**Kick-off: freestanding bathroom vanity, 24-inch class**

Our retail customers want a vanity for small bathrooms that looks like furniture rather than a box. It is a white two-door cabinet on legs, with an open towel shelf below and a basin top. We plan on 2,000 a year. Factory cost, complete with basin and fittings, should stay under 150 dollars.

**Room**
- It goes into a space 635 mm wide and stands out no more than 530 mm from the wall, handles included.
- The rim is 750 to 950 mm above the floor.
- Bottles 220 mm tall stand under the bowl, and towels stacked 200 mm high on the shelf.
- One fitter installs it, so no single lift may exceed 25 kg.

**What it meets on site**
- A 4-inch centerset faucet (three holes at 50.8 mm pitch) and a 1-1/4 inch waste. The basin needs an overflow.
- A wall drain on the centre line, 457 to 508 mm above the floor.
- Water valves within 125 mm of the centre line, 520 to 650 mm above the floor.
- A baseboard 19 mm thick and 140 mm high.
- Floors up to 10 mm out of level.
- Walls of masonry, or of plasterboard on studs at 406 mm.

**Loads**
- 1,100 N on the top, from someone sitting on its edge.
- 15 kg on the shelf, with less than 3 mm of sag.
- 20 kg inside the cabinet.
- A 100 N sideways knock on any foot, 20 mm above the floor.
- A 200 N forward pull on the rim, which must not tip it once it is installed.

**Use**
- Doors open at least 90 degrees, stay shut without a latch and don't slam.
- Expect splashes, slow leaks under the basin and wet towels for years.

Materials, processes and suppliers are open.

## Design

**1. What the brief really loads**

Three cases matter. Someone sits on the front edge (1,100 N). Someone knocks a foot, which puts a long lever on the leg joint. Someone pulls the rim, and a light cabinet with a high basin tips easily. Water decides the materials.

**2. A stock basin sets the plan size**

The top is a bought one-piece vitreous china basin, 610 x 457 mm. A size of our own would need its own moulds at the pottery, which the cost aim can't carry at 2,000 a year. The common depth of 559 mm breaks the 530 mm limit before any knob is added. A slab with a separate bowl adds a seam that can leak.

The bowl opening is about 419 x 270 mm and 120 mm deep. A 20 mm overflow hole feeds a 26 x 12 mm channel cast behind the bowl and down to the drain. The cabinet is 582 wide and 445 deep, so the top overhangs by 14 mm at each side and 12 mm in front.

**3. Sharing out 845 mm of height**

The deck takes 18 mm, the cabinet 412 and the base 415. The cabinet floor lies 252 mm below the basin's drain boss, enough for the bottles. The shelf's face is at 130 mm and the aprons end at 385 mm, which leaves 255 mm for towels.

**4. A box on a separate base**

- *Corner posts from floor to basin* would be 45 mm square, like the legs, and narrow the inside from 546 to 492 mm.
- *Sides running down to the floor* would stand their panel edges in mop water and need cutting around the baseboard.
- *A plywood box glued onto a four-legged base* avoids both. The sides stand over the legs, so the basin's weight goes straight down. The rear feet stand 20 mm off the wall to clear the baseboard, while cabinet and top touch the wall.

**5. The leg joint takes the knock**

The tenon's middle is 383 mm above the knock: 100 N x 0.383 m = 38.3 Nm.

Two 6 mm dowels, 14 mm apart in a 30 mm apron, would each see 38,300 / 14 = 2,740 N. On 18 mm of glued length that is 8 MPa, close to what the wood itself bears in shear.

So each apron ends in a tenon 10 mm thick and 24 mm high: 38,300 / (10 x 24² / 6) = 40 MPa. Beech breaks at about 105. The two tenons meet in a mitre inside the leg, and a glued and screwed block braces each corner. The shelf, bolted to all four legs by steel brackets, helps further and isn't counted.

**6. Doors with narrow frames**

Each door is 269 x 340 x 18 mm, inset, with members 35 mm wide. A common 35 mm hinge cup would take the whole stile, so the hinges have 26 mm cups, 3 mm from the edge. The panel groove is only 4 mm deep and leaves a 2 mm web beside the cup. A wider stile would be stronger but heavier to look at on a door this small.

Gaps are 3 mm at the hinges and 2 mm elsewhere. The hinge spring holds the door against a rubber bumper, so no latch is needed, and a damper slows it.

**7. Pipes through the back and the floor**

The back has an opening 320 x 270 mm, from 470 to 740 mm above the floor, for the valves. A drain at 457 mm lies below that, so a notch 100 mm wide runs through the foot of the back and the cabinet floor, and the trap can hang in it.

**8. Holding it to the wall**

Free-standing, it tips at about 30 kg x 9.81 x 0.2 m / 0.845 m = 70 N, so it must be anchored. Two 5 x 70 screws pass through the upper stretcher, 775 mm above the floor and 406 mm apart to match the studs. At 200 N, with no help from friction at the feet, each sees 200 / 2 = 100 N. If the pull is at one end of the rim, the nearer screw sees 200 x (305 + 203) / 406 = 250 N. They go 48 mm into the wall, straight into a stud or, in masonry, right through a 40 mm plug. For plasterboard between the studs, the box also holds two metal toggle anchors, with countersunk M5 x 70 screws that fit the same holes in the stretcher.

**9. Materials and how they are made**

| Pieces | Material and process | What it asks of the shape |
|---|---|---|
| Sides, floor, shelf, back | plywood, 18 mm (back 4 mm), CNC-routed, edges bored in a jig | round inside corners, face work from one side |
| Lippings | beech strip, 3 x 18 mm, cut to length | edges eased in the strip |
| Rails, stretcher, aprons | planed beech, crosscut, bored; tenons routed | constant sections |
| Legs | beech, profiled and mortised on a router in two planes | outline of arcs and lines, mortises open at the top |
| Corner blocks | beech strip, sawn with two mitres | one section |
| Door frames | beech, routed grooves and joints | round-ended mortises |
| Door panels | 6 mm MDF, sawn | 0.5 mm of room at each edge |
| Shelf brackets | 2 mm steel, stamped in a progressive die, painted black | one thickness, simple bend |

Plywood with a waterproof bond costs more than MDF but stands leaks and wet towels better. The small door panels are MDF, to save cost. At 8,000 brackets a year the die should pay: an estimated 0.43 dollars each against 0.90 cut by laser and bent singly, still to be confirmed.

**10. Bought parts**

Basin top, concealed soft-close hinges with plates, knobs, dowels, screws, threaded inserts, M6 levelling glides with T-nuts, bumpers, wall plugs, toggle anchors with their screws, shelf bolts and washers.

**11. Order of assembly**

1. Glue the lippings to sides, floor and shelf.
2. Dowel and glue floor, top rail and stretcher between the sides.
3. Glue and screw on the back and the upper corner blocks; screw on the door stop.
4. Glue up legs and aprons, add their blocks, then inserts and T-nuts.
5. Glue and screw the base under the cabinet.
6. Glue up the doors. Paint cabinet, doors and shelf.
7. Fit glides, bumpers, hinges and knobs; hang the doors and set the gaps.
8. Screw the brackets to the shelf, lift it in from below and bolt it to the legs.
9. On site: level, screw to the wall, bed the top in silicone, connect the pipes.

**12. Check against the brief**

- **Width:** met, 610 mm in 635.
- **Depth:** met, 472 mm from the wall to the knobs, of 530 allowed.
- **Rim height:** met, 845 mm, between 750 and 950, with a 1.5 mm splash lip at the wall.
- **Bottles and towels:** met, 252 and 255 mm for 220 and 200. The waste and trap take the middle of the cabinet, and with a low wall drain the trap may also hang into the towel space.
- **Lifts:** met. Of about 30 kg, the top is 12 and goes on last, which leaves 18.
- **Faucet, waste, overflow:** met, with three 35 mm holes at 50.8 mm pitch, a 44.5 mm drain hole and the cast channel. Overflow rate to be tested.
- **Drain, valves, baseboard:** met. The notch takes a drain at 457 mm, the opening one at 508; valves get 160 mm each side against 125; the feet stand 20 mm off the wall for a 19 mm baseboard.
- **Uneven floor:** met. The glides come out 12 mm and still fill their nuts.
- **1,100 N on the top:** to be tested. If the top rail took it all at mid-span, one 30 mm high would see 56 MPa and hold, but sag about 8 mm and touch the doors. We rely on the stiff china to span the sides, but china breaks without warning under whoever sits there. The top rail is therefore 50 mm high, which alone gives 56 x (30/50)² = 20 MPa and 8 x (30/50)³ = 1.7 mm, barely inside the 2 mm gap once shear is added; it costs the doors 20 mm of height. This rail only catches the sitter: the china is stiffer and takes the load first, so the test must show that the china holds, and that the rail without it clears the doors. If the china fails, we need a stock top with a thicker deck; if the rail touches the doors, a higher rail.
- **Shelf:** met by calculation. On a 510 mm span with plywood at 6,000 MPa, 150 N gives about 0.3 mm, against 3.
- **20 kg inside:** met by calculation, about 1 mm of sag and 2.5 MPa in the 205 mm of floor before the trap notch, where plywood bears over 20.
- **Knock on a foot:** tenon met at 40 MPa; glue, estimated under 5 MPa, to be tested.
- **Pull on the rim:** up to 250 N a screw. In a stud, 35 mm of thread holds about 10 x 5 x 35 = 1,750 N: met. In masonry the plug must be rated above 250 N. The drain decides where the cabinet stands, so both screws can miss the studs; there, metal toggle anchors rated for more than 250 N each in plasterboard replace the plugs, at a small extra cost. Their hold in plasterboard is to be tested.
- **Doors:** 100 degrees, met. Centred between walls 635 mm apart, a knob touches the wall at about 95 degrees, still past the 90 asked. The edge passes the side with an estimated 1.4 mm to spare; to be tested with the soft closing.
- **Wet use:** to be tested.
- **Cost:** not costed, so the 150 dollars isn't shown; quotes and labour must be summed before release. The stock basin, MDF door panels and stamped brackets serve it.

Trade-offs I accept: the 2 mm web beside each hinge cup; and leg edges that must be sanded by hand.

Still open: the 2 mm gap between the doors, which damp wood can narrow, so the stiles' swelling must be worked out and the gap widened if they can meet; and MDF panels, which swell if their paint is broken, and must become plywood unless the wet test clears them.

The model that follows stands against masonry, with the plugs.

design.py (build123d, millimetres) builds the pieces and their assembly, and ends with product, the parts list, where each made piece names the folder of its shop programs.

FILE: design.py
"""Freestanding 24-inch bathroom vanity: two inset doors, four curved legs, an open shelf and a china basin top."""
from collections import namedtuple
from math import radians, sqrt, tan

from build123d import *


# Basin top: a stock size in vitreous china
TOP_W, TOP_D, TOP_T, TOP_EDGE, HOLE_EDGE = 610, 457, 18, 6, 2
LIP_H, LIP_W, LIP_BLEND = 1.5, 12, 30  # splash lip along the wall
BOWL_Y, BOWL_D, BOWL_R, BOWL_LEAN, BOWL_BLEND = -35, 270, 243, 10, 12  # the bowl's bottom is one arc from side to side
BOWL_H, BOWL_FALL_R, CHINA, TOP_H = 120, 5000, 9, 160  # depth, fall to the drain, wall, overall height
FAUCET_D, FAUCET_PITCH, FAUCET_Y = 35, 50.8, 150  # 4-inch centerset faucet
DRAIN_D, DRAIN_SEAT, DRAIN_BOSS, DRAIN_Y = 44.5, 64, 75, 25  # 1-1/4 inch waste
OVERFLOW_D, OVERFLOW_DROP = 20, 30
DUCT_W, DUCT_D = 26, 12  # overflow channel

# Cabinet
CAB_W, CAB_D, CAB_H, BASE_H = 582, 445, 412, 415
BOARD, EASE = 18, 1  # thickness of boards and rails, radius of their edges
RAIL_H = 50  # the top rail must catch a sitter if the china breaks
LIPPING = 3  # solid wood over the plywood's show edges
BACK_T, BACK_LAP, STRETCHER_H = 4, 9, 70
PIPE_W, PIPE_H, PIPE_Z, PIPE_R = 320, 270, 190, 20  # opening in the back
TRAP_W, TRAP_Y = 100, DRAIN_Y - 40  # notch in floor and back for a 1-1/4 inch P-trap on a wall drain 18 to 20 inches high
WALL_PITCH, WALL_DROP, PLUG_D, PLUG_L = 406, 52, 8, 40  # wall screws: into studs at 16 inches, or right through their plugs
BACK_SCREW_X = (-210, -70, 70, 210)
STOP_W, STOP_H, STOP_T, STOP_SCREW_X = 90, 66, 15, 25  # door stop
BUMPER_D, BUMPER_T, BUMPER_DROP = 8, 2, 59
INNER_W, FRONT, WALL = CAB_W - 2 * BOARD, -CAB_D / 2, CAB_D / 2
PLY_FRONT, REAR = FRONT + LIPPING, WALL - BACK_T

# Dowels and screws
DOWEL_D, DOWEL_L, DOWEL_IN_SIDE, DOWEL_PLAY, DOWEL_EDGE = 6, 30, 12, 0.05, 8  # 6 x 30 dowel
FLOOR_DOWEL_Y = (-192, -64, 64, 192)
Screw = namedtuple("Screw", "d length pilot clear")
HINGE_SCREW, BACK_SCREW, BRACKET_SCREW = Screw(3.5, 16, 2.5, 4), Screw(3.5, 16, 2.5, 4), Screw(3, 16, 2, 3.4)
BLOCK_SCREW, APRON_SCREW, WALL_SCREW = Screw(4, 30, 2.8, 4.5), Screw(4, 45, 2.8, 4.5), Screw(5, 70, 3.5, 5.5)
KNOB_SCREW, ARM_SCREW, SHELF_BOLT = Screw(4, 25, 3.3, 4.5), Screw(4, 8, 3.3, 4.5), Screw(6, 20, 5, 6.6)

# Doors
GAP, HINGE_GAP, MEMBER = 2, 3, 35  # MEMBER: width of stiles and rails
PANEL_T, GROOVE_W, GROOVE_D, TENON_L, ROOM = 6, 6.2, 4, 15, 0.5
DOOR_W, DOOR_H = INNER_W / 2 - HINGE_GAP - GAP / 2, CAB_H - BOARD - RAIL_H - 2 * GAP
DOOR_Z = BOARD + GAP + DOOR_H / 2
RAIL_L, RAIL_PITCH = DOOR_W - 2 * MEMBER, (DOOR_H - MEMBER) / 2
PANEL_W, PANEL_H = RAIL_L + 2 * (GROOVE_D - ROOM), RAIL_PITCH - MEMBER + 2 * (GROOVE_D - ROOM)
KNOB_D, KNOB_DROP, KNOB_RIM, KNOB_DOME = 30, 52, 4, 18
STEM_D, STEM_L, KNOB_TAP = 12, 9, 10

# Slide-on concealed hinge with a 26 mm cup and a 37 x 32 cross plate; x from the side's inner face, y from the cabinet's front
HINGE_Z, OPEN = (-105, 105), 102  # OPEN: the cup's turn on the outer link, which opens the door 100 degrees
CUP_D, CUP_H, CUP_EDGE, CUP_WALL, CUP_PITCH, CUP_OFFSET, POCKET = 26, 11, 3, 1, 38, 4, (8.25, 30.5)
FLANGE_W, FLANGE_T, PLATE_T, PLATE_Y, PLATE_PITCH, SADDLE_H = 14, 2, 3, BOARD + 37, 32, 12
Link = namedtuple("Link", "on_arm on_cup bow")
OUTER_LINK, INNER_LINK = Link((31, 24), (15, 12), 4.5), Link((17.5, 29), (11, 16), 7)
LINK_T, LINK_W, EYE_D, PIN_D, LINK_PLAY = 2, 10, 4, 2, 0.1
ARM_T, ARM_END, ARM_SCREW_Y, ADJUSTER_D = 1.5, 84, 76, 6
ARM = [(14, 27), (26, 25), (29, 21), (35, 21), (35, 30), (17, 50), (SADDLE_H + ARM_T, 66), (SADDLE_H + ARM_T, ARM_END), (5, ARM_END), (5, 40)]
CUP_X = HINGE_GAP + CUP_EDGE + CUP_D / 2

# Legs, measured inward from the outer face; from the side they have the same outline
LEG, LEG_INSET, LEG_EASE = 45, 2, 0.8
KNEE_Z, KNEE_R, WAIST, WAIST_Z, WAIST_R, TOE = 322, 150, 9, 205, 1200, -2
SHIN_Z, SHIN_R, SHIN_LEAN = 216, 1500, 6
GLIDE_D, GLIDE_H, STUD_D, STUD_L = 20, 4, 6, 25  # M6 levelling glide, screwed home; it comes out by half its stud
NUT_D, NUT_L, NUT_FLANGE, NUT_T = 7.5, 12, 19, 1  # M6 T-nut
FOOT_Z = GLIDE_H + NUT_T
BASEBOARD = 20  # rear feet and shelf stand this far off the wall, for a 3/4 inch baseboard
LEG_X, LEG_Y, BASE_Y = CAB_W / 2 - LEG_INSET, (CAB_D - BASEBOARD) / 2 - LEG_INSET, -BASEBOARD / 2

# Aprons and corner blocks
APRON_H, APRON_INSET = 30, 1
APRON_T, TENON_T, TENON_H, MORTISE_W = 20, 10, 24, 10.2  # barefaced tenons that meet in a mitre inside the leg
APRON_SCREW_X, END_SCREW_X, END_SCREW_Y = (-90, 90), 281, (-100, 0, 100)
BLOCK_L, BLOCK_T, BLOCK_SEAT = 96, 22, 14  # mean length, thickness, wood under a screw's head
APRON_IN = APRON_INSET + APRON_T
MORTISE_AT = APRON_IN - TENON_T / 2
MORTISE_D, APRON_TENON_L = LEG - MORTISE_AT + MORTISE_W / 2, LEG - APRON_IN + TENON_T - ROOM
LONG_APRON_L, SHORT_APRON_L = 2 * (LEG_X - LEG), 2 * (LEG_Y - LEG)  # between the shoulders

# Shelf
SHELF_FRONT, SHELF_REAR, SHELF_Z, SHELF_GAP = -215, WALL - BASEBOARD, 130, 1
SHELF_W, NOTCH_R, NOTCH_GAP = 552, 3.5, 2  # NOTCH_GAP keeps the notch's round corner off the leg
BRACKET_T, BRACKET_DROP, BOLT_DROP = 2, 18, 11
BRACKET_W, BRACKET_L, BRACKET_AT, BRACKET_R, BRACKET_CORNER, BRACKET_HOLES = 14, 40, 19, 2, 2, (16, 32)
INSERT_D, INSERT_L, INSERT_PILOT = 10, 20, 8.5  # M6 insert nut
WASHER_M6 = (6.4, 12, 1.6)  # ISO 7089: bore, outside, height
BRACKET_Z = SHELF_Z - BOARD

LEFT, RIGHT = SIDES = -1, 1
X, Y, Z = Vector(1, 0, 0), Vector(0, 1, 0), Vector(0, 0, 1)
ON, UNDER = (Align.CENTER, Align.CENTER, Align.MIN), (Align.CENTER, Align.CENTER, Align.MAX)
Bore = namedtuple("Bore", "at along d depth sink", defaults=[0])


def pilot(at, along, screw, through):
    """Pilot hole for a screw that first passes through so much of another piece."""
    return Bore(at, along, screw.pilot, screw.length - through)


def sunk(at, along, screw, through):
    """Countersunk clearance hole."""
    return Bore(at, along, screw.clear, through, 2 * screw.d)


def mouth(hole):
    """Where a hole begins, with z pointing out of it."""
    return Location(Plane(hole.at, z_dir=-hole.along))


def bore(holes):
    for hole in holes:
        with Locations(mouth(hole)):
            if hole.sink:
                CounterSinkHole(hole.d / 2, hole.sink / 2, hole.depth, 90)
            else:
                Hole(hole.d / 2, hole.depth)


def corners(x, y, middle):
    """Front left, front right, back right, back left; each has its x and y pointing inward."""
    return [Pos(middle) * Location((i * x, j * y, 0), 90 * k) for k, (i, j) in enumerate([(-1, -1), (1, -1), (1, 1), (-1, 1)])]


def shin(z):
    """Where the leg's leaning inner face lies at this height."""
    return LEG - (SHIN_Z - z) * tan(radians(SHIN_LEAN))


def dowel_rows(height):
    return -height / 2 + DOWEL_EDGE, height / 2 - DOWEL_EDGE


def end_dowels(spots):
    return [Bore((s * INNER_W / 2, y, z), -s * X, DOWEL_D, DOWEL_L - DOWEL_IN_SIDE + 1) for s in SIDES for y, z in spots]


def block_pilot(at, along):
    """A corner block's screws run square to the block, and so aslant into the rail."""
    return pilot(at, along.normalized(), BLOCK_SCREW, BLOCK_SEAT)


def block_pilots(corner_x, y, z):
    """In the face at y of a rail that meets a corner block at each end."""
    return [block_pilot((s * (corner_x - BLOCK_SCREW_AT), y, z), s * X + (-Y if y > 0 else Y)) for s in SIDES]


def side_holes(s):
    """Square to the inner face: dowels, hinge plates."""
    return ([Bore((0, y, z), s * X, DOWEL_D, DOWEL_IN_SIDE + ROOM) for y, z in DOWELS]
            + [pilot((0, FRONT + PLATE_Y, DOOR_Z + z + k * PLATE_PITCH / 2), s * X, HINGE_SCREW, PLATE_T) for z in HINGE_Z for k in SIDES])


def side_jig_holes(s):
    """For the aprons and the corner blocks."""
    return ([pilot((s * (END_SCREW_X - INNER_W / 2), BASE_Y + y, 0), Z, APRON_SCREW, APRON_H) for y in END_SCREW_Y]
            + [block_pilot((0, y - k * (BOARD + BLOCK_SCREW_AT), CAB_H - APRON_H / 2), s * X + k * Y) for k, y in zip(SIDES, (FRONT, REAR))])


def insert_hole(hand):
    seat = BRACKET_ON_LEG[hand] * BOLT_SEAT
    return Bore(tuple(seat.position), -seat.z_axis.direction, INSERT_PILOT, INSERT_L + 1)


# Holes of each piece, in its own coordinates
TOP_RAIL_AT, UPPER_AT = (FRONT + BOARD / 2, CAB_H - RAIL_H / 2), (REAR - BOARD / 2, CAB_H - STRETCHER_H / 2)
FLOOR_DOWELS = [(y, BOARD / 2) for y in FLOOR_DOWEL_Y]
TOP_RAIL_DOWELS, UPPER_DOWELS = [(LIPPING / 2, z) for z in dowel_rows(RAIL_H)], [(0, z) for z in dowel_rows(STRETCHER_H)]
DOWELS = FLOOR_DOWELS + [(y + dy, z + dz) for (y, z), spots in ((TOP_RAIL_AT, TOP_RAIL_DOWELS), (UPPER_AT, UPPER_DOWELS)) for dy, dz in spots]
APRON_X, APRON_Y = LEG_X - APRON_INSET - APRON_T / 2, LEG_Y - APRON_INSET - APRON_T / 2
IN_CORNER, BLOCK_SCREW_AT = Rot(0, 0, -45) * Pos(0, BLOCK_L / 2, -APRON_H / 2), sqrt(2) * ((BLOCK_L + BLOCK_T) / 2 - BLOCK_SEAT)
LEG_BLOCKS = [at * IN_CORNER for at in corners(LEG_X - APRON_IN, LEG_Y - APRON_IN, (0, BASE_Y, BASE_H))]

FLOOR_EDGE_HOLES = end_dowels(FLOOR_DOWELS) + [pilot((x, REAR, BOARD / 2), -Y, BACK_SCREW, BACK_T) for x in BACK_SCREW_X]
FLOOR_HOLES = [pilot((x, y, 0), Z, APRON_SCREW, APRON_H) for x, y in
               [(x, BASE_Y + s * APRON_Y) for s in SIDES for x in APRON_SCREW_X] + [(at.position.X, at.position.Y) for at in LEG_BLOCKS]]
TOP_RAIL_HOLES = (end_dowels(TOP_RAIL_DOWELS) + block_pilots(INNER_W / 2, BOARD / 2, (RAIL_H - APRON_H) / 2)
                  + [pilot((s * STOP_SCREW_X, BOARD / 2, 0), -Y, BLOCK_SCREW, STOP_T) for s in SIDES])
UPPER_HOLES = (end_dowels(UPPER_DOWELS) + [pilot((x, BOARD / 2, 0), -Y, BACK_SCREW, BACK_T) for x in BACK_SCREW_X]
               + block_pilots(INNER_W / 2, -BOARD / 2, (STRETCHER_H - APRON_H) / 2)
               + [sunk((s * WALL_PITCH / 2, -BOARD / 2, STRETCHER_H / 2 - WALL_DROP), Y, WALL_SCREW, BOARD) for s in SIDES])
BACK_HOLES = ([sunk((x, BACK_T, z), -Y, BACK_SCREW, BACK_T) for z in (UPPER_AT[1], BOARD / 2) for x in BACK_SCREW_X]
              + [Bore((s * WALL_PITCH / 2, BACK_T, CAB_H - WALL_DROP), -Y, WALL_SCREW.clear, BACK_T) for s in SIDES])
STOP_HOLES = [sunk((s * STOP_SCREW_X, STOP_T / 2, (STOP_H - RAIL_H) / 2), -Y, BLOCK_SCREW, STOP_T) for s in SIDES]

LONG_APRON_HOLES = [sunk((x, 0, -APRON_H / 2), Z, APRON_SCREW, APRON_H) for x in APRON_SCREW_X] + block_pilots(LEG_X - APRON_IN, APRON_T / 2, 0)
SHORT_APRON_HOLES = [sunk((x, APRON_X - END_SCREW_X, -APRON_H / 2), Z, APRON_SCREW, APRON_H) for x in END_SCREW_Y] + block_pilots(LEG_Y - APRON_IN, APRON_T / 2, 0)
BLOCK_HOLES = [sunk((s * BLOCK_SCREW_AT / sqrt(2), BLOCK_T / 2, 0), -Y, BLOCK_SCREW, BLOCK_T) for s in SIDES]
BLOCK_FLOOR_HOLE = sunk((0, 0, -APRON_H / 2), Z, APRON_SCREW, APRON_H)
FOOT_MIDDLE = (TOE + shin(FOOT_Z)) / 2
GLIDE_HOLE = Bore((FOOT_MIDDLE, FOOT_MIDDLE, FOOT_Z), Z, NUT_D, STUD_L + 1)

CUP_HOLES = [Bore((CUP_EDGE + (CUP_D - MEMBER) / 2, BOARD / 2, z), -Y, CUP_D, CUP_H + ROOM) for z in HINGE_Z]
CUP_PILOTS = [pilot((x + CUP_OFFSET, y, z + k * CUP_PITCH / 2), -Y, HINGE_SCREW, FLANGE_T) for (x, y, z), *_ in CUP_HOLES for k in SIDES]
KNOB_HOLE = Bore((0, BOARD / 2, DOOR_H / 2 - KNOB_DROP), -Y, KNOB_SCREW.clear, BOARD)
FLANGE_HOLES = [sunk((CUP_X + CUP_OFFSET, BOARD + FLANGE_T, k * CUP_PITCH / 2), -Y, HINGE_SCREW, FLANGE_T) for k in SIDES]
PLATE_HOLES = [sunk((PLATE_T, PLATE_Y, k * PLATE_PITCH / 2), -X, HINGE_SCREW, PLATE_T) for k in SIDES]
SADDLE_HOLE = Bore((SADDLE_H, ARM_SCREW_Y, 0), -X, ARM_SCREW.d, SADDLE_H)

# Where legs and brackets stand, and what the shelf leaves free for them
BOLT_SEAT = Rot(0, 90 + SHIN_LEAN, 0) * Pos(BOLT_DROP, 0, 0)
BRACKET_ON_LEG = {LEFT: Location((shin(BRACKET_Z), BRACKET_AT, BRACKET_Z)), RIGHT: Location((BRACKET_AT, shin(BRACKET_Z), BRACKET_Z), 90)}
BRACKET_SCREW_HOLES = [sunk((x, 0, -BRACKET_T), Z, BRACKET_SCREW, BRACKET_T) for x in BRACKET_HOLES]
LEGS = corners(LEG_X, LEG_Y, (0, BASE_Y, 0))
BRACKETS = [at * BRACKET_ON_LEG[hand] for at, hand in zip(LEGS, 2 * SIDES)]
SHELF_HOLES = [pilot(tuple((at * Pos(x, 0, -SHELF_Z)).position), Z, BRACKET_SCREW, BRACKET_T) for at in BRACKETS for x in BRACKET_HOLES]
NOTCH_X, NOTCH_Y = LEG_X - round(shin(SHELF_Z)) - SHELF_GAP, LEG_Y - round(shin(SHELF_Z)) - NOTCH_GAP


# Made pieces

def rail(length, thick, high, holes=()):
    """Planed hardwood along x, with eased edges."""
    with BuildPart() as part:
        with BuildSketch(Plane.YZ):
            RectangleRounded(thick, high, EASE)
        extrude(amount=length / 2, both=True)
        bore(holes)
    return part.part


def lipping_section():
    """It is glued on at y = 0 and looks toward -y."""
    with BuildSketch(Plane.YZ) as sketch:
        Rectangle(LIPPING, BOARD, align=(Align.MAX, Align.CENTER))
        fillet(sketch.vertices().group_by(Axis.X)[0], EASE)
    return sketch.sketch.face()


def lipping(length):
    with BuildPart() as part:
        extrude(lipping_section(), length / 2, both=True)
    return part.part


def make_side_lipping():
    return lipping(CAB_H)


def make_floor_lipping():
    return lipping(INNER_W)


def make_long_lipping():
    return lipping(2 * NOTCH_X)


def make_short_lipping():
    return lipping(2 * NOTCH_Y)


def side_outline():
    with BuildSketch(Plane.YZ) as sketch:
        with Locations((PLY_FRONT, 0)):
            Rectangle(WALL - PLY_FRONT, CAB_H, align=Align.MIN)
    return sketch.sketch.face()


def side(s):
    with BuildPart() as part:
        extrude(side_outline(), BOARD, dir=s * X)
        with Locations((0, WALL, 0)):  # rebate for the back
            Box(2 * BACK_LAP, 2 * BACK_T, CAB_H, align=ON, mode=Mode.SUBTRACT)
        bore(side_holes(s) + side_jig_holes(s))
    return part.part


def make_left_side():
    return side(LEFT)


def make_right_side():
    return side(RIGHT)


def floor_outline():
    with BuildSketch() as sketch:
        with Locations((0, PLY_FRONT)):
            Rectangle(INNER_W, REAR - PLY_FRONT, align=(Align.CENTER, Align.MIN))
        with Locations((0, TRAP_Y)):
            RectangleRounded(TRAP_W, CAB_D, PIPE_R, align=(Align.CENTER, Align.MIN), mode=Mode.SUBTRACT)
    return sketch.face()


def make_floor():
    with BuildPart() as part:
        extrude(floor_outline(), BOARD, dir=Z)
        bore(FLOOR_HOLES + FLOOR_EDGE_HOLES)
    return part.part


def make_top_rail():
    return rail(INNER_W, BOARD, RAIL_H, TOP_RAIL_HOLES)


def make_upper_stretcher():
    return rail(INNER_W, BOARD, STRETCHER_H, UPPER_HOLES)


def back_outline():
    with BuildSketch(Plane.XZ) as sketch:
        Rectangle(INNER_W + 2 * (BACK_LAP - ROOM), CAB_H, align=(Align.CENTER, Align.MIN))
        with Locations((0, PIPE_Z)):
            RectangleRounded(PIPE_W, PIPE_H, PIPE_R, mode=Mode.SUBTRACT)
        Rectangle(TRAP_W, 2 * PIPE_Z, mode=Mode.SUBTRACT)
        fillet([v for v in sketch.vertices() if abs(v.X) <= TRAP_W / 2 and v.Y > 0], PIPE_R)
    return sketch.sketch.face()


def make_back():
    with BuildPart() as part:
        extrude(back_outline(), BACK_T, dir=Y)
        bore(BACK_HOLES)
    return part.part


def make_door_stop():
    with BuildPart() as part:
        add(rail(STOP_W, STOP_T, STOP_H, STOP_HOLES))
        with Locations((0, -STOP_T / 2, STOP_H / 2 - RAIL_H)):  # rebate for the bumpers
            Box(STOP_W, 2 * BUMPER_T, STOP_H, align=UNDER, mode=Mode.SUBTRACT)
    return part.part


def corner_block(holes):
    """A strip along x with two mitres; its long face looks toward +y."""
    with BuildPart() as part:
        with BuildSketch():
            Trapezoid(BLOCK_L + BLOCK_T, BLOCK_T, 45, rotation=180)
        extrude(amount=APRON_H / 2, both=True)
        bore(holes)
    return part.part


def make_top_block():
    return corner_block(BLOCK_HOLES)


def make_leg_block():
    return corner_block(BLOCK_HOLES + [BLOCK_FLOOR_HOLE])


def apron(length, holes):
    """Its inner face looks toward +y."""
    tip = length / 2 + APRON_TENON_L
    with BuildPart() as part:
        add(rail(2 * tip, APRON_T, APRON_H, holes))
        with Locations(*[(s * (length + LEG) / 2, 0, 0) for s in SIDES]):
            with Locations((0, -TENON_T, 0), (0, 0, -TENON_H)):  # cheek and lower shoulder
                Box(LEG, APRON_T, APRON_H, mode=Mode.SUBTRACT)
        for s in SIDES:
            split(bisect_by=Plane((s * tip, APRON_T / 2 - TENON_T, 0), z_dir=(-s, -1, 0)))
    return part.part


def make_long_apron():
    return apron(LONG_APRON_L, LONG_APRON_HOLES)


def make_short_apron():
    return apron(SHORT_APRON_L, SHORT_APRON_HOLES)


def leg_outline():
    corners_and_radii = [((0, KNEE_Z), KNEE_R), ((WAIST, WAIST_Z), WAIST_R), ((LEG, SHIN_Z), SHIN_R)]
    with BuildSketch() as sketch:
        Polygon((0, BASE_H), (0, KNEE_Z), (WAIST, WAIST_Z), (TOE, FOOT_Z), (shin(FOOT_Z), FOOT_Z), (LEG, SHIN_Z), (LEG, BASE_H), align=None)
        for corner, radius in corners_and_radii:
            fillet(sketch.vertices().sort_by_distance(corner)[0], radius)
    return sketch.face()

def leg(hand):
    with BuildPart() as part:
        extrude(Plane.XZ * leg_outline(), 2 * LEG, both=True)
        extrude(Plane.YZ * leg_outline(), 2 * LEG, both=True, mode=Mode.INTERSECT)
        fillet([e for e in part.edges() if e.bounding_box().size.Z > 1], LEG_EASE)  # eased by hand sanding before the paint
        with BuildSketch(Plane((MORTISE_AT, LEG, BASE_H), Z, Y), Plane((LEG, MORTISE_AT, BASE_H), Z, X)):  # mortises, open at the top
            SlotCenterToCenter(2 * TENON_H, MORTISE_W)
        extrude(amount=-MORTISE_D, mode=Mode.SUBTRACT)
        bore([insert_hole(hand), GLIDE_HOLE])
    return part.part


def make_left_leg():
    return leg(LEFT)


def make_right_leg():
    return leg(RIGHT)

def shelf_outline():
    with BuildSketch() as sketch:
        with Locations((0, (SHELF_FRONT + SHELF_REAR) / 2)):
            Rectangle(SHELF_W - 2 * LIPPING, SHELF_REAR - SHELF_FRONT - 2 * LIPPING)
        with Locations((0, BASE_Y)), GridLocations(2 * NOTCH_X + LEG, 2 * NOTCH_Y + LEG, 2, 2):
            RectangleRounded(LEG, LEG, NOTCH_R, mode=Mode.SUBTRACT)
    return sketch.face()


def make_shelf():
    with BuildPart() as part:
        extrude(shelf_outline(), BOARD, dir=-Z)
        bore(SHELF_HOLES)
    return part.part


def make_shelf_bracket():
    """The origin is where the faces against the shelf and against the leg meet."""
    tip = Rot(0, SHIN_LEAN, 0) * Pos(0, 0, -BRACKET_DROP)
    with BuildPart() as part:
        with BuildSketch(Plane.XZ):
            with BuildLine():
                FilletPolyline((BRACKET_L, 0), (0, 0), (tip.position.X, tip.position.Z), radius=BRACKET_R + BRACKET_T)
                offset(amount=BRACKET_T, side=Side.LEFT)
            make_face()
        extrude(amount=BRACKET_W / 2, both=True)
        ends = [e for e in part.edges() if abs(e.length - BRACKET_T) < 0.01]
        chamfer(ends, BRACKET_CORNER)
        bore(BRACKET_SCREW_HOLES)
        with Locations(BOLT_SEAT * Pos(0, 0, BRACKET_T)):
            Hole(SHELF_BOLT.clear / 2, BRACKET_T)
    return part.part


def mortises():
    """(middle, length between the round ends) along a stile; the outer two run out at its ends."""
    return [(-DOOR_H / 2, 2 * (MEMBER - GROOVE_D)), (0, MEMBER - 2 * GROOVE_D), (DOOR_H / 2, 2 * (MEMBER - GROOVE_D))]


def stile(holes):
    """Upright, grooved on its +x edge."""
    with BuildPart() as part:
        with BuildSketch():
            RectangleRounded(MEMBER, BOARD, EASE)
            with Locations((MEMBER / 2, 0)):
                Rectangle(2 * GROOVE_D, GROOVE_W, mode=Mode.SUBTRACT)
        extrude(amount=DOOR_H / 2, both=True)
        with BuildSketch(Plane.YZ.offset(MEMBER / 2)):
            for z, length in mortises():
                with Locations((0, z)):
                    SlotCenterToCenter(length, GROOVE_W, rotation=90)
        extrude(amount=-TENON_L - ROOM, mode=Mode.SUBTRACT)
        bore(holes)
    return part.part


def make_hinge_stile():
    return stile(CUP_HOLES + CUP_PILOTS)


def make_knob_stile():
    return stile([KNOB_HOLE])


def door_rail(grooves):
    with BuildPart() as part:
        add(rail(RAIL_L + 2 * TENON_L, BOARD, MEMBER))
        with GridLocations(RAIL_L + TENON_L, PANEL_T + BOARD, 2, 2):  # cheeks of the tenons
            Box(TENON_L, BOARD, MEMBER, mode=Mode.SUBTRACT)
        with Locations(*[(0, 0, edge * MEMBER / 2) for edge in grooves]):
            Box(DOOR_W, GROOVE_W, 2 * GROOVE_D, mode=Mode.SUBTRACT)
    return part.part


def make_outer_rail():
    return door_rail([1])


def make_middle_rail():
    return door_rail([-1, 1])


def make_door_panel():
    with BuildPart() as part:
        Box(PANEL_W, PANEL_T, PANEL_H)
    return part.part


# Bought parts

def make_knob():
    """From the door's face to the crown: stem, cove, rim, dome."""
    stem, rim = STEM_D / 2, KNOB_D / 2 - KNOB_RIM
    cove = rim - stem
    rim_centre = Vector(rim, STEM_L + cove + KNOB_RIM)
    dome_centre = Vector(0, rim_centre.Y - sqrt((KNOB_DOME - KNOB_RIM) ** 2 - rim**2))
    blend, crown = rim_centre + (rim_centre - dome_centre).normalized() * KNOB_RIM, dome_centre + Y * KNOB_DOME
    with BuildPart() as part:
        with BuildSketch(Plane.XZ):
            with BuildLine():
                Polyline(crown, (0, 0), (stem, 0), (stem, STEM_L))
                RadiusArc((stem, STEM_L), (rim, STEM_L + cove), cove)
                RadiusArc((rim, STEM_L + cove), blend, -KNOB_RIM)
                RadiusArc(blend, crown, -KNOB_DOME)
            make_face()
        revolve(axis=Axis.Z)
        bore([Bore((0, 0, 0), Z, KNOB_SCREW.d, KNOB_TAP)])  # M4
    return part.part


def bowl(wall):
    """The room in the bowl, or with a wall its outside; the deck is z = 0."""
    with BuildPart() as part:
        with BuildSketch(Plane.YZ):
            with Locations((BOWL_Y, 0)):
                Trapezoid(BOWL_D + 2 * wall, TOP_H, 90 - BOWL_LEAN, rotation=180, align=(Align.CENTER, Align.MIN))
        extrude(amount=TOP_W / 2, both=True)
        with BuildSketch(Plane.YZ.shift_origin((0, DRAIN_Y, BOWL_R - BOWL_H))):
            with Locations((0, BOWL_R - BOWL_FALL_R)):
                Circle(BOWL_FALL_R + wall)
            Rectangle(TOP_D, TOP_D, align=(Align.CENTER, Align.MIN), mode=Mode.INTERSECT)
        revolve(axis=Axis((0, 0, BOWL_R - BOWL_H), Y), mode=Mode.INTERSECT)
        fillet([e for e in part.edges() if e.center().Z < -1], BOWL_BLEND + wall)
    return part.part


def duct(wall):
    """The overflow channel, down behind the bowl and under it to the drain."""
    lean, z = tan(radians(BOWL_LEAN)), -BOWL_H - CHINA - DUCT_D
    y = BOWL_Y + BOWL_D / 2 + CHINA + DUCT_D / 2
    with BuildPart() as part:
        with BuildSketch(Plane.YZ):
            with BuildLine():
                FilletPolyline((y - lean * TOP_T, wall - TOP_T - 1), (y + lean * z, z), (DRAIN_Y, z), radius=2 * DUCT_D)
            trace(line_width=DUCT_D + 2 * wall)
        extrude(amount=DUCT_W / 2 + wall, both=True)
    return part.part


def make_basin_top():
    front, back = WALL - TOP_D, WALL
    with BuildPart() as part:
        with BuildSketch(Plane.YZ) as deck:
            Polygon((front, -TOP_T), (back, -TOP_T), (back, LIP_H), (back - LIP_W, LIP_H), (back - 2 * LIP_W, 0), (front, 0), align=None)
            fillet(deck.vertices().filter_by_position(Axis.X, 0, back - 1), LIP_BLEND)
        extrude(amount=TOP_W / 2, both=True)
        fillet([e for e in part.edges() if e.length < TOP_W - 1 or not front + 1 < e.center().Y < back - 1], TOP_EDGE)
        add([bowl(CHINA), duct(CHINA - 2)])
        with Locations((0, DRAIN_Y, -TOP_H)):
            Cylinder(DRAIN_BOSS / 2, TOP_H - BOWL_H, align=ON)
        add(bowl(0), mode=Mode.SUBTRACT)
        fillet(part.faces().filter_by(Plane.XY).sort_by(SortBy.AREA).filter_by_position(Axis.Z, -1, 1)[-1].inner_wires()[0].edges(), TOP_EDGE)
        add(duct(0), mode=Mode.SUBTRACT)
        bore([Bore((k * FAUCET_PITCH, FAUCET_Y, 0), -Z, FAUCET_D, TOP_T) for k in (-1, 0, 1)])
        fillet(part.edges().filter_by(GeomType.CIRCLE).filter_by(lambda e: abs(e.radius - FAUCET_D / 2) < 0.01).group_by(Axis.Z)[-1], HOLE_EDGE)
        bore([Bore((0, DRAIN_Y, 1 - BOWL_H), -Z, DRAIN_D, TOP_H - BOWL_H + 1, DRAIN_SEAT)])
        bore([Bore((0, BOWL_Y + BOWL_D / 2 - CHINA, -OVERFLOW_DROP), Y, OVERFLOW_D, 2 * CHINA)])
        fillet(part.edges(Select.LAST).filter_by(GeomType.ELLIPSE).sort_by(Axis.Y)[0], HOLE_EDGE)
    return part.part


def link(shape):
    with BuildPart() as part:
        with BuildSketch():
            with BuildLine():
                SagittaArc(*shape)
            trace(line_width=LINK_T)
            with Locations(shape.on_arm, shape.on_cup):
                Circle(EYE_D / 2)
                Circle((PIN_D + LINK_PLAY) / 2, mode=Mode.SUBTRACT)
        extrude(amount=LINK_W / 2 - LINK_PLAY, both=True)
    return part.part


def make_outer_link():
    return link(OUTER_LINK)


def make_inner_link():
    return link(INNER_LINK)


def make_hinge_plate():
    with BuildPart() as part:
        with BuildSketch(Plane.YZ):
            with Locations((PLATE_Y, 0)):
                SlotCenterToCenter(PLATE_PITCH, FLANGE_W, rotation=90)
        extrude(amount=PLATE_T)
        with Locations((0, ARM_END, 0)):  # saddle for the arm
            Box(SADDLE_H, ARM_END - PLATE_Y + FLANGE_W / 2, LINK_W - LINK_PLAY, align=(Align.MIN, Align.MAX, Align.CENTER))
        bore(PLATE_HOLES + [SADDLE_HOLE])
    return part.part


def make_hinge_arm():  # a channel with two pins, without the closing spring and the damper that lie in it
    with BuildPart() as part:
        with BuildSketch():
            Polygon(*ARM, align=None)
        extrude(amount=LINK_W / 2 + ARM_T, both=True)
        with BuildSketch():
            Polygon(*[(x - ARM_T, y) for x, y in ARM], align=None)
        extrude(amount=LINK_W / 2, both=True, mode=Mode.SUBTRACT)
        with Locations(OUTER_LINK.on_arm, INNER_LINK.on_arm):
            Cylinder(PIN_D / 2, LINK_W)
        with BuildSketch(Plane.YZ.offset(SADDLE_H)):  # the screw that sets the side gap
            with Locations((PLATE_Y, 0)):
                Circle(ADJUSTER_D / 2)
        extrude(amount=ADJUSTER_D)
        with BuildSketch(Plane.YZ.offset(SADDLE_H)):  # the slot that sets the depth
            with Locations((ARM_END, 0)):
                SlotCenterToCenter(2 * (ARM_END - ARM_SCREW_Y + GAP), ARM_SCREW.clear)
        extrude(amount=ARM_T, mode=Mode.SUBTRACT)
    return part.part


def make_hinge_cup():
    with BuildPart() as part:
        with BuildSketch(Plane.XZ.offset(-BOARD)):
            with Locations((CUP_X + CUP_OFFSET, 0)):
                SlotCenterToCenter(CUP_PITCH, FLANGE_W, rotation=90)
        extrude(amount=-FLANGE_T)
        with Locations(Location((CUP_X, BOARD, 0), (-90, 0, 0))):
            Cylinder(CUP_D / 2 - LINK_PLAY, CUP_H - LINK_PLAY, align=UNDER)
        with Locations((POCKET[0], BOARD, 0)):
            Box(POCKET[1] - POCKET[0], 2 * (CUP_H - CUP_WALL), LINK_W, align=(Align.MIN, Align.CENTER, Align.CENTER), mode=Mode.SUBTRACT)
        with Locations(OUTER_LINK.on_cup, INNER_LINK.on_cup):
            Cylinder(PIN_D / 2, LINK_W)
        bore(FLANGE_HOLES)
    return part.part


def turned(*points):
    """A standard part from its (radius, z) outline."""
    with BuildPart() as part:
        with BuildSketch(Plane.XZ):
            Polygon(*points, align=None)
        revolve(axis=Axis.Z)
    return part.part


def ring(inside, outside, height):
    return turned((inside / 2, 0), (outside / 2, 0), (outside / 2, height), (inside / 2, height))


def make_wood_screw(screw):
    d, length = screw[:2]
    return turned((0, 0), (0, -length), (0.15, -length), (d / 2, 1.2 * d - length), (d / 2, -d / 2), (d, 0))


def make_headed_screw(screw, head_d, head_h, crown, point):
    r, length = screw.d / 2, screw.length
    return turned((0, head_h), (0, -length), (r - point / 2, -length), (r, point - length), (r, 0), (head_d / 2, 0), (head_d / 2, head_h - crown), (head_d / 2 - crown, head_h))


def make_shelf_bolt():
    with BuildPart() as part:
        add(make_headed_screw(SHELF_BOLT, 10, 6, 0.5, 0.6))
        with BuildSketch(Plane.XY.offset(6)):
            RegularPolygon(2.5, 6, major_radius=False)
        extrude(amount=-3.3, mode=Mode.SUBTRACT)
    return part.part


def make_dowel():
    """z = 0 is the side's inner face."""
    r, over = (DOWEL_D - DOWEL_PLAY) / 2, DOWEL_L - DOWEL_IN_SIDE
    return turned((0, -DOWEL_IN_SIDE), (r - 1, -DOWEL_IN_SIDE), (r, 1 - DOWEL_IN_SIDE), (r, over - 1), (r - 1, over), (0, over))


def make_glide():
    r, stud, top = GLIDE_D / 2, STUD_D / 2, GLIDE_H + STUD_L
    return turned((0, 0), (r - 1, 0), (r, 1), (r, GLIDE_H), (stud, GLIDE_H), (stud, top), (0, top))


def make_foot_nut():  # without its prongs
    return turned((STUD_D / 2, 0), (NUT_FLANGE / 2, 0), (NUT_FLANGE / 2, NUT_T), (NUT_D / 2, NUT_T), (NUT_D / 2, NUT_L), (STUD_D / 2, NUT_L))


def make_bumper():
    return turned((0, 0), (0, -BUMPER_T), (0.42 * BUMPER_D, -BUMPER_T), (BUMPER_D / 2, 0))


# Assembly

def screws(places, holes):
    return [place * mouth(hole) for place in places for hole in holes if hole.sink]


def named(piece, *numbers):
    return [f"{piece}-{n}" for n in numbers]


def first(piece, count):
    return named(piece, *range(1, count + 1))


def put(copies, way, travel):
    return {"put": copies, "from": list(way), "travel": travel}


def group(name, *steps):
    return {"group": name, "steps": list(steps)}


if __name__ == "__main__":
    cabinet = Pos(0, 0, BASE_H)
    back_at, upper_at = cabinet * Pos(0, REAR, 0), cabinet * Pos(0, *UPPER_AT)
    stop_at = cabinet * Pos(0, FRONT + BOARD + STOP_T / 2, CAB_H - STOP_H / 2)
    top_blocks = [at * IN_CORNER for at in corners(INNER_W / 2, (REAR - FRONT) / 2 - BOARD, (0, -BACK_T / 2, BASE_H + CAB_H))]
    long_aprons = [Location((0, BASE_Y + s * APRON_Y, BASE_H - APRON_H / 2), 90 + 90 * s) for s in SIDES]
    short_aprons = [Location((s * APRON_X, BASE_Y, BASE_H - APRON_H / 2), 90 * s) for s in SIDES]
    apron_seats = screws(long_aprons, LONG_APRON_HOLES) + screws(short_aprons, SHORT_APRON_HOLES) + screws(LEG_BLOCKS, [BLOCK_FLOOR_HOLE])
    block_seats, wall_seats = screws(top_blocks + LEG_BLOCKS, BLOCK_HOLES), screws([upper_at], UPPER_HOLES)
    bolt_seats, shelf_edge = [at * BOLT_SEAT for at in BRACKETS], SHELF_Z - BOARD / 2
    doors = {s: cabinet * Pos(s * (DOOR_W + GAP) / 2, FRONT + BOARD / 2, DOOR_Z) for s in SIDES}
    stile_x = (DOOR_W - MEMBER) / 2
    knob_seats = [doors[s] * Pos(-s * stile_x, 0, 0) * mouth(KNOB_HOLE) for s in SIDES]
    hinges = [cabinet * Pos(s * INNER_W / 2, FRONT, DOOR_Z + z) * Rot(0, 90 + 90 * s, 0) for s in SIDES for z in HINGE_Z]

    dowel, side_lipping, long_lipping, short_lipping = make_dowel(), make_side_lipping(), make_long_lipping(), make_short_lipping()
    top_block, leg_block, long_apron, short_apron = make_top_block(), make_leg_block(), make_long_apron(), make_short_apron()
    left_leg, right_leg, glide, bumper, bracket = make_left_leg(), make_right_leg(), make_glide(), make_bumper(), make_shelf_bracket()
    hinge_stile, knob_stile, outer_rail, middle_rail = make_hinge_stile(), make_knob_stile(), make_outer_rail(), make_middle_rail()
    panel, knob, plate, arm, cup = make_door_panel(), make_knob(), make_hinge_plate(), make_hinge_arm(), make_hinge_cup()
    outer_link, inner_link, shelf_bolt, shelf_washer = make_outer_link(), make_inner_link(), make_shelf_bolt(), ring(*WASHER_M6)
    hinge_screw, back_screw, block_screw = map(make_wood_screw, (HINGE_SCREW, BACK_SCREW, BLOCK_SCREW))
    apron_screw, bracket_screw, wall_screw = map(make_wood_screw, (APRON_SCREW, BRACKET_SCREW, WALL_SCREW))
    knob_screw, arm_screw = (make_headed_screw(screw, 8, 3.1, 1.6, 0.5) for screw in (KNOB_SCREW, ARM_SCREW))
    foot_nut, insert, plug = make_foot_nut(), ring(SHELF_BOLT.d, INSERT_D, INSERT_L), ring(WALL_SCREW.pilot, PLUG_D, PLUG_L)

    assembly = Compound(children=[
        cabinet * Pos(-INNER_W / 2, 0, 0) * make_left_side(),  # Left side-1
        cabinet * Pos(INNER_W / 2, 0, 0) * make_right_side(),  # Right side-1
        *[cabinet * Pos(s * (CAB_W - BOARD) / 2, PLY_FRONT, CAB_H / 2) * Rot(0, 90, 0) * side_lipping for s in SIDES],  # Side lipping
        cabinet * make_floor(),  # Floor-1
        cabinet * Pos(0, PLY_FRONT, BOARD / 2) * make_floor_lipping(),  # Floor lipping-1
        cabinet * Pos(0, *TOP_RAIL_AT) * make_top_rail(),  # Top rail-1
        upper_at * make_upper_stretcher(),  # Upper stretcher-1
        *[cabinet * Pos(s * INNER_W / 2, y, z) * Rot(0, -90 * s, 0) * dowel for s in SIDES for y, z in DOWELS],  # Dowel
        back_at * make_back(),  # Back-1

        *[at * back_screw for at in screws([back_at], BACK_HOLES)],  # Back screw
        *[at * top_block for at in top_blocks],  # Top block
        *[at * leg_block for at in LEG_BLOCKS],  # Leg block
        *[at * block_screw for at in block_seats],  # Block screw
        stop_at * make_door_stop(),  # Door stop-1
        *[at * block_screw for at in screws([stop_at], STOP_HOLES)],  # Stop screw
        *[stop_at * Pos(s * (GAP + MEMBER) / 2, BUMPER_T - STOP_T / 2, STOP_H / 2 - BUMPER_DROP) * Rot(-90, 0, 0) * bumper for s in SIDES],  # Bumper
        *[at * long_apron for at in long_aprons],  # Long apron
        *[at * short_apron for at in short_aprons],  # Short apron
        *[at * apron_screw for at in apron_seats],  # Apron screw

        *[at * left_leg for at in LEGS[0::2]],  # Left leg
        *[at * right_leg for at in LEGS[1::2]],  # Right leg
        *[at * Pos(FOOT_MIDDLE, FOOT_MIDDLE, 0) * glide for at in LEGS],  # Glide
        *[at * Pos(FOOT_MIDDLE, FOOT_MIDDLE, GLIDE_H) * foot_nut for at in LEGS],  # Foot nut
        *[at * Pos(0, 0, -INSERT_L) * insert for at in bolt_seats],  # Insert
        Pos(0, 0, SHELF_Z) * make_shelf(),  # Shelf-1
        *[Location((0, y - s * LIPPING, shelf_edge), 90 + 90 * s) * long_lipping for s, y in zip(SIDES, (SHELF_FRONT, SHELF_REAR))],  # Long lipping
        *[Location((s * (SHELF_W / 2 - LIPPING), BASE_Y, shelf_edge), 90 * s) * short_lipping for s in SIDES],  # Short lipping
        *[at * bracket for at in BRACKETS],  # Shelf bracket
        *[at * bracket_screw for at in screws(BRACKETS, BRACKET_SCREW_HOLES)],  # Bracket screw
        *[at * Pos(0, 0, BRACKET_T) * shelf_washer for at in bolt_seats],  # Shelf washer
        *[at * Pos(0, 0, BRACKET_T + WASHER_M6[2]) * shelf_bolt for at in bolt_seats],  # Shelf bolt
        *[doors[s] * Pos(s * stile_x, 0, 0) * Rot(0, 90 + 90 * s, 0) * hinge_stile for s in SIDES],  # Hinge stile
        *[doors[s] * Pos(-s * stile_x, 0, 0) * Rot(0, 0, 90 - 90 * s) * knob_stile for s in SIDES],  # Knob stile
        *[doors[s] * Rot(0, turn, 0) * Pos(0, 0, -RAIL_PITCH) * outer_rail for s in SIDES for turn in (0, 180)],  # Outer rail
        *[doors[s] * middle_rail for s in SIDES],  # Middle rail
        *[doors[s] * Pos(0, 0, k * RAIL_PITCH / 2) * panel for s in SIDES for k in SIDES],  # Door panel
        *[at * Pos(0, 0, -BOARD) * Rot(180, 0, 0) * knob for at in knob_seats],  # Knob
        *[at * knob_screw for at in knob_seats],  # Knob screw
        *[at * plate for at in hinges],  # Hinge plate
        *[at * arm for at in hinges],  # Hinge arm
        *[at * mouth(SADDLE_HOLE) * Pos(0, 0, ARM_T) * arm_screw for at in hinges],  # Arm screw
        *[at * outer_link for at in hinges],  # Outer link
        *[at * inner_link for at in hinges],  # Inner link
        *[at * cup for at in hinges],  # Hinge cup
        *[at * hinge_screw for at in screws(hinges, FLANGE_HOLES)],  # Cup screw
        *[at * hinge_screw for at in screws(hinges, PLATE_HOLES)],  # Plate screw
        *[at * wall_screw for at in wall_seats],  # Wall screw
        *[at * Pos(0, 0, -BOARD - BACK_T - PLUG_L) * plug for at in wall_seats],  # Wall plug
        cabinet * Pos(0, 0, CAB_H + TOP_T) * make_basin_top(),  # Basin top-1
    ])

    WHITE, HINGE = "#e6e7ec paint", "concealed soft-close hinge, 26 mm cup, inset, 100 degrees, self-closing spring, slide-on"
    PLYWOOD = ["Left side", "Right side", "Floor", "Back", "Shelf"]  # waterproof bond, hidden edges sealed by the primer
    HARDWOOD = ["Top rail", "Upper stretcher", "Top block", "Leg block", "Door stop", "Long apron", "Short apron", "Left leg", "Right leg",
                "Side lipping", "Floor lipping", "Long lipping", "Short lipping",
                "Hinge stile", "Knob stile", "Outer rail", "Middle rail"]
    DOORS = [(1, "left door", LEFT), (2, "right door", RIGHT)]
    leg_names = ["Left leg-1", "Right leg-1", "Left leg-2", "Right leg-2"]
    corner_aprons = named("Long apron", 1, 1, 2, 2) + named("Short apron", 1, 2, 2, 1)
    dowelled = ["Floor-1"] * len(FLOOR_DOWELS) + ["Top rail-1"] * 2 + ["Upper stretcher-1"] * 2
    dowels = first("Dowel", 2 * len(DOWELS))
    block_steps = [put([f"Block screw-{n}"], at.z_axis.direction, 35) for n, at in enumerate(block_seats, 1)]
    lipped = [("Left side-1", "Side lipping-1"), ("Right side-1", "Side lipping-2"), ("Floor-1", "Floor lipping-1")]
    shelf_lippings = first("Long lipping", 2) + first("Short lipping", 2)

    def pair(piece, n):
        return named(piece, 2 * n - 1, 2 * n)

    def four(piece, n):
        return named(piece, *range(4 * n - 3, 4 * n + 1))

    def door_steps(n, s):
        return [{"put": [f"Hinge stile-{n}"]}, put(pair("Outer rail", n) + [f"Middle rail-{n}"], -s * X, 30), put(pair("Door panel", n), -s * X, DOOR_W),
                put([f"Knob stile-{n}"], -s * X, 30), put([f"Knob-{n}"], -Y, 10), put([f"Knob screw-{n}"], Y, 40),
                *[put([f"{piece}-{k}" for piece in ("Hinge cup", "Outer link", "Inner link", "Hinge arm")], Y, 30) for k in (2 * n - 1, 2 * n)],
                put(four("Cup screw", n), Y, 30)]

    def pin(s, spot):
        """The upright axis through one pin of a door's two hinges."""
        return {"at": [s * (INNER_W / 2 - spot[0]), FRONT + spot[1], BASE_H + DOOR_Z], "axis": [0, 0, s]}

    product = {
        "name": "Freestanding 24-inch bathroom vanity",
        "yearly": 2000,
        "pieces": {
            **{name: {"folder": name.lower().replace(" ", "_"), "material": material, "finish": WHITE}
               for material, names in (("plywood", PLYWOOD), ("beech", HARDWOOD), ("MDF", ["Door panel"])) for name in names},
            "Shelf bracket": {"folder": "shelf_bracket", "material": "steel DC01", "finish": "black paint"},
            "Basin top": {"bought": "vitreous china vanity top 610 x 457, 4-inch centerset, with overflow", "material": "ceramic", "finish": "white ceramic", "grams": 12000},
            "Knob": {"bought": "round cabinet knob 30 mm, die-cast zinc, chrome-plated, M4", "material": "zinc", "finish": "chrome", "grams": 45, "threads": [
                {"male": False, "d": KNOB_SCREW.d, "pitch": 0.7, "from": [0, 0, 0], "to": [0, 0, KNOB_TAP]}]},
            **{name: {"bought": HINGE, "material": "steel", "finish": "nickel"} for name in ("Hinge arm", "Outer link", "Inner link")},
            "Hinge cup": {"bought": HINGE, "material": "steel", "finish": "nickel", "grams": 15},
            "Hinge plate": {"bought": "cross mounting plate 37 x 32, M4 clamp thread", "material": "zinc", "finish": "nickel", "threads": [
                {"male": False, "d": ARM_SCREW.d, "pitch": 0.7, "from": [SADDLE_H, ARM_SCREW_Y, 0], "to": [0, ARM_SCREW_Y, 0]}]},
            "Dowel": {"bought": "fluted beech dowel 6 x 30", "material": "beech", "finish": "beech"},
            "Glide": {"bought": "levelling glide M6 x 25, nylon foot 20 x 4 moulded over a zinc-plated stud", "material": "steel", "finish": "white plastic", "grams": 8, "threads": [
                {"male": True, "d": STUD_D, "pitch": 1, "from": [0, 0, GLIDE_H], "to": [0, 0, GLIDE_H + STUD_L]}]},
            "Foot nut": {"bought": "pronged drive-in T-nut M6 x 12", "material": "steel", "finish": "zinc steel", "threads": [
                {"male": False, "d": STUD_D, "pitch": 1, "from": [0, 0, 0], "to": [0, 0, NUT_L]}]},
            "Bumper": {"bought": "FOOT 8x2"},
            "Insert": {"bought": "screw-in insert nut for wood M6 x 20", "material": "zinc", "finish": "zinc", "threads": [
                {"male": True, "d": INSERT_D, "pitch": -2.5, "from": [0, 0, INSERT_L], "to": [0, 0, 0]},
                {"male": False, "d": SHELF_BOLT.d, "pitch": 1, "from": [0, 0, INSERT_L], "to": [0, 0, 0]}]},
            "Wall plug": {"bought": "universal wall plug 8 x 40, for masonry", "material": "PA6", "finish": "grey plastic"},  # toggle anchors for plasterboard lie in the box
            "Shelf washer": {"bought": "ISO7089 M6", "finish": "black galvanised plating"},
            "Shelf bolt": {"bought": "ISO4762 M6x20", "finish": "black galvanised plating"},
            "Knob screw": {"bought": "ISO7045 M4x25"},  # with a thread-locking patch
            "Arm screw": {"bought": "ISO7045 M4x8"},
            **{f"{name} screw": {"bought": f"WOOD {screw.d}x{screw.length}"} for name, screw in dict(
                Back=BACK_SCREW, Block=BLOCK_SCREW, Stop=BLOCK_SCREW, Apron=APRON_SCREW, Bracket=BRACKET_SCREW, Cup=HINGE_SCREW, Plate=HINGE_SCREW, Wall=WALL_SCREW).items()},
        },
        "bodies": {"cabinet": ["Floor-1"], **{body: copies for n, door, _ in DOORS for body, copies in (
            (f"{door} outer links", pair("Outer link", n)), (f"{door} inner links", pair("Inner link", n)),
            (door, [f"{piece}-{n}" for piece in ("Hinge stile", "Knob stile", "Middle rail", "Knob", "Knob screw")]
             + pair("Outer rail", n) + pair("Door panel", n) + pair("Hinge cup", n) + four("Cup screw", n)))}},
        "joins": [[nut, name, "press"] for nut, name in zip(first("Foot nut", 4), leg_names)] + [[a, b, "glue"] for a, b in [
            *lipped, *[("Shelf-1", piece) for piece in shelf_lippings],
            *zip(dowels, 2 * dowelled), *zip(dowels, ["Left side-1"] * len(DOWELS) + ["Right side-1"] * len(DOWELS)),
            *[("Basin top-1", rim) for rim in ("Left side-1", "Right side-1", "Top rail-1", "Upper stretcher-1")],  # a bed of silicone
            *[(piece, "Floor-1") for piece in ["Back-1"] + first("Long apron", 2) + first("Leg block", 4)],
            *[(piece, "Left side-1") for piece in ["Back-1", "Short apron-1"] + named("Top block", 1, 4)],
            *[(piece, "Right side-1") for piece in ["Back-1", "Short apron-2"] + named("Top block", 2, 3)],
            *zip(first("Top block", 4), ["Top rail-1"] * 2 + ["Upper stretcher-1"] * 2),
            *zip(2 * leg_names, corner_aprons), *zip(2 * first("Leg block", 4), corner_aprons),
            *[(piece, "Door stop-1") for piece in first("Bumper", 2)],  # self-adhesive
            *[(piece, f"{stile_name}-{n}") for n, _, _ in DOORS for stile_name in ("Hinge stile", "Knob stile")
              for piece in pair("Outer rail", n) + [f"Middle rail-{n}"] + pair("Door panel", n)]]],
        # Each hinge is a four-bar linkage; its spring pulls the door shut and holds it there
        "joints": [joint for n, door, s in DOORS for joint in (
            {"name": f"{door} outer links", "type": "hinge", "on": "cabinet", "moves": f"{door} outer links", **pin(s, OUTER_LINK.on_arm)},
            {"name": f"{door} inner links", "type": "hinge", "on": "cabinet", "moves": f"{door} inner links", **pin(s, INNER_LINK.on_arm)},
            {"name": door, "type": "hinge", "on": f"{door} outer links", "moves": door, **pin(s, OUTER_LINK.on_cup),
             "range": [0, OPEN], "holds_by": [f"Outer link-{2 * n}", f"Hinge cup-{2 * n}"]})],
        "loops": [{"between": [f"{door} inner links", door], **pin(s, INNER_LINK.on_cup)} for _, door, s in DOORS],
        "stops": [{"joint": door, "at": angle, "between": between} for n, door, _ in DOORS for angle, between in (
            (0, [f"Knob stile-{n}", f"Bumper-{n}"]), (OPEN, [f"Hinge cup-{2 * n}", f"Inner link-{2 * n}"]))],
        "order": [
            *[group(name, {"put": [board]}, put([strip], -Y, 10)) for name, (board, strip) in zip(("left side", "right side", "floor"), lipped)],
            {"put": ["@left side"]}, put(dowels[:len(DOWELS)], X, 30), put(["@floor"], X, 30), put(["Top rail-1", "Upper stretcher-1"], X, 30),
            put(dowels[len(DOWELS):], X, 30), put(["@right side"], X, 30),
            put(["Back-1"], Y, 20), put(first("Back screw", 8), Y, 30),
            put(first("Top block", 4), Z, 40), *block_steps[:8], put(["Door stop-1"], Y, 30), put(first("Stop screw", 2), Y, 40),
            group("right end", {"put": ["Right leg-1"]}, put(["Short apron-2"], Y, LEG), put(["Left leg-2"], Y, LEG)),
            group("base", {"put": ["Left leg-1"]}, put(["Short apron-1"], Y, LEG), put(["Right leg-2"], Y, LEG), put(first("Long apron", 2), X, LEG),
                  put(["@right end"], X, LEG), put(first("Leg block", 4), Z, 40), *block_steps[8:],
                  *[put([f"Insert-{n}"], seat.z_axis.direction, 25) for n, seat in enumerate(bolt_seats, 1)], put(first("Foot nut", 4), -Z, 15)),
            put(["@base"], -Z, 20), put(first("Apron screw", len(apron_seats)), -Z, 60),
            put(first("Glide", 4), -Z, 30), put(first("Bumper", 2), -Y, 30),  # cabinet, doors and shelf are painted once glued, before the fittings go on
            *[step for n, door, s in DOORS for step in (
                put(pair("Hinge plate", n), -s * X, 10), put(four("Plate screw", n) + pair("Arm screw", n), -s * X, 20))],
            *[step for n, door, s in DOORS for step in (  # the arms slide under their screws, which are tightened once the gaps are set
                group(door, *door_steps(n, s)), put([f"@{door}"], -Y, 110))],
            group("shelf", {"put": ["Shelf-1"]}, *[put([piece], way, 10) for piece, way in zip(shelf_lippings, (-Y, Y, -X, X))],
                  put(first("Shelf bracket", 4), -Z, 10), put(first("Bracket screw", 8), -Z, 20)),
            put(["@shelf"], -Z, 140),
            *[put([f"{piece}-{n}"], seat.z_axis.direction, 25) for n, seat in enumerate(bolt_seats, 1) for piece in ("Shelf washer", "Shelf bolt")],
            put(first("Wall plug", 2), Y, 10), {"put": first("Wall screw", 2), "path": [[0, -160, 0], [0, 0, 100]]},  # it stands on its feet, and these keep it from tipping
            put(["Basin top-1"], Z, 170),  # faucet, waste and trap are the installer's
        ],
        "show": [{"move": {"left door": OPEN}, "seconds": 1.5}, {"move": {"right door": OPEN}, "seconds": 1.5},
                 {"move": {"left door": 20, "right door": 20}, "seconds": 1.5}, {"move": {"left door": 0, "right door": 0}, "seconds": 1.5}],
        "carries": [{"on": ["Basin top-1"], "newtons": 1100}, {"on": ["Shelf-1"], "newtons": 150}, {"on": ["Floor-1"], "newtons": 200}],
        "spec": {"size": [TOP_W, None, BASE_H + CAB_H + TOP_T], "grams": 30000,
                 "loads": [{"on": "Left leg-1", "newtons": 100, "way": list(way), "at": [FOOT_MIDDLE - LEG_X, BASE_Y + FOOT_MIDDLE - LEG_Y, 20]} for way in (X, Y)],  # a knock on a foot
                 "flows": [{"of": "water", "bar": 0, "in": [0, BOWL_Y + BOWL_D / 2, BASE_H + CAB_H + TOP_T - OVERFLOW_DROP],
                            "out": [0, DRAIN_Y, BASE_H + CAB_H + TOP_T - TOP_H + CHINA], "bore": 10}]},  # the overflow
    }
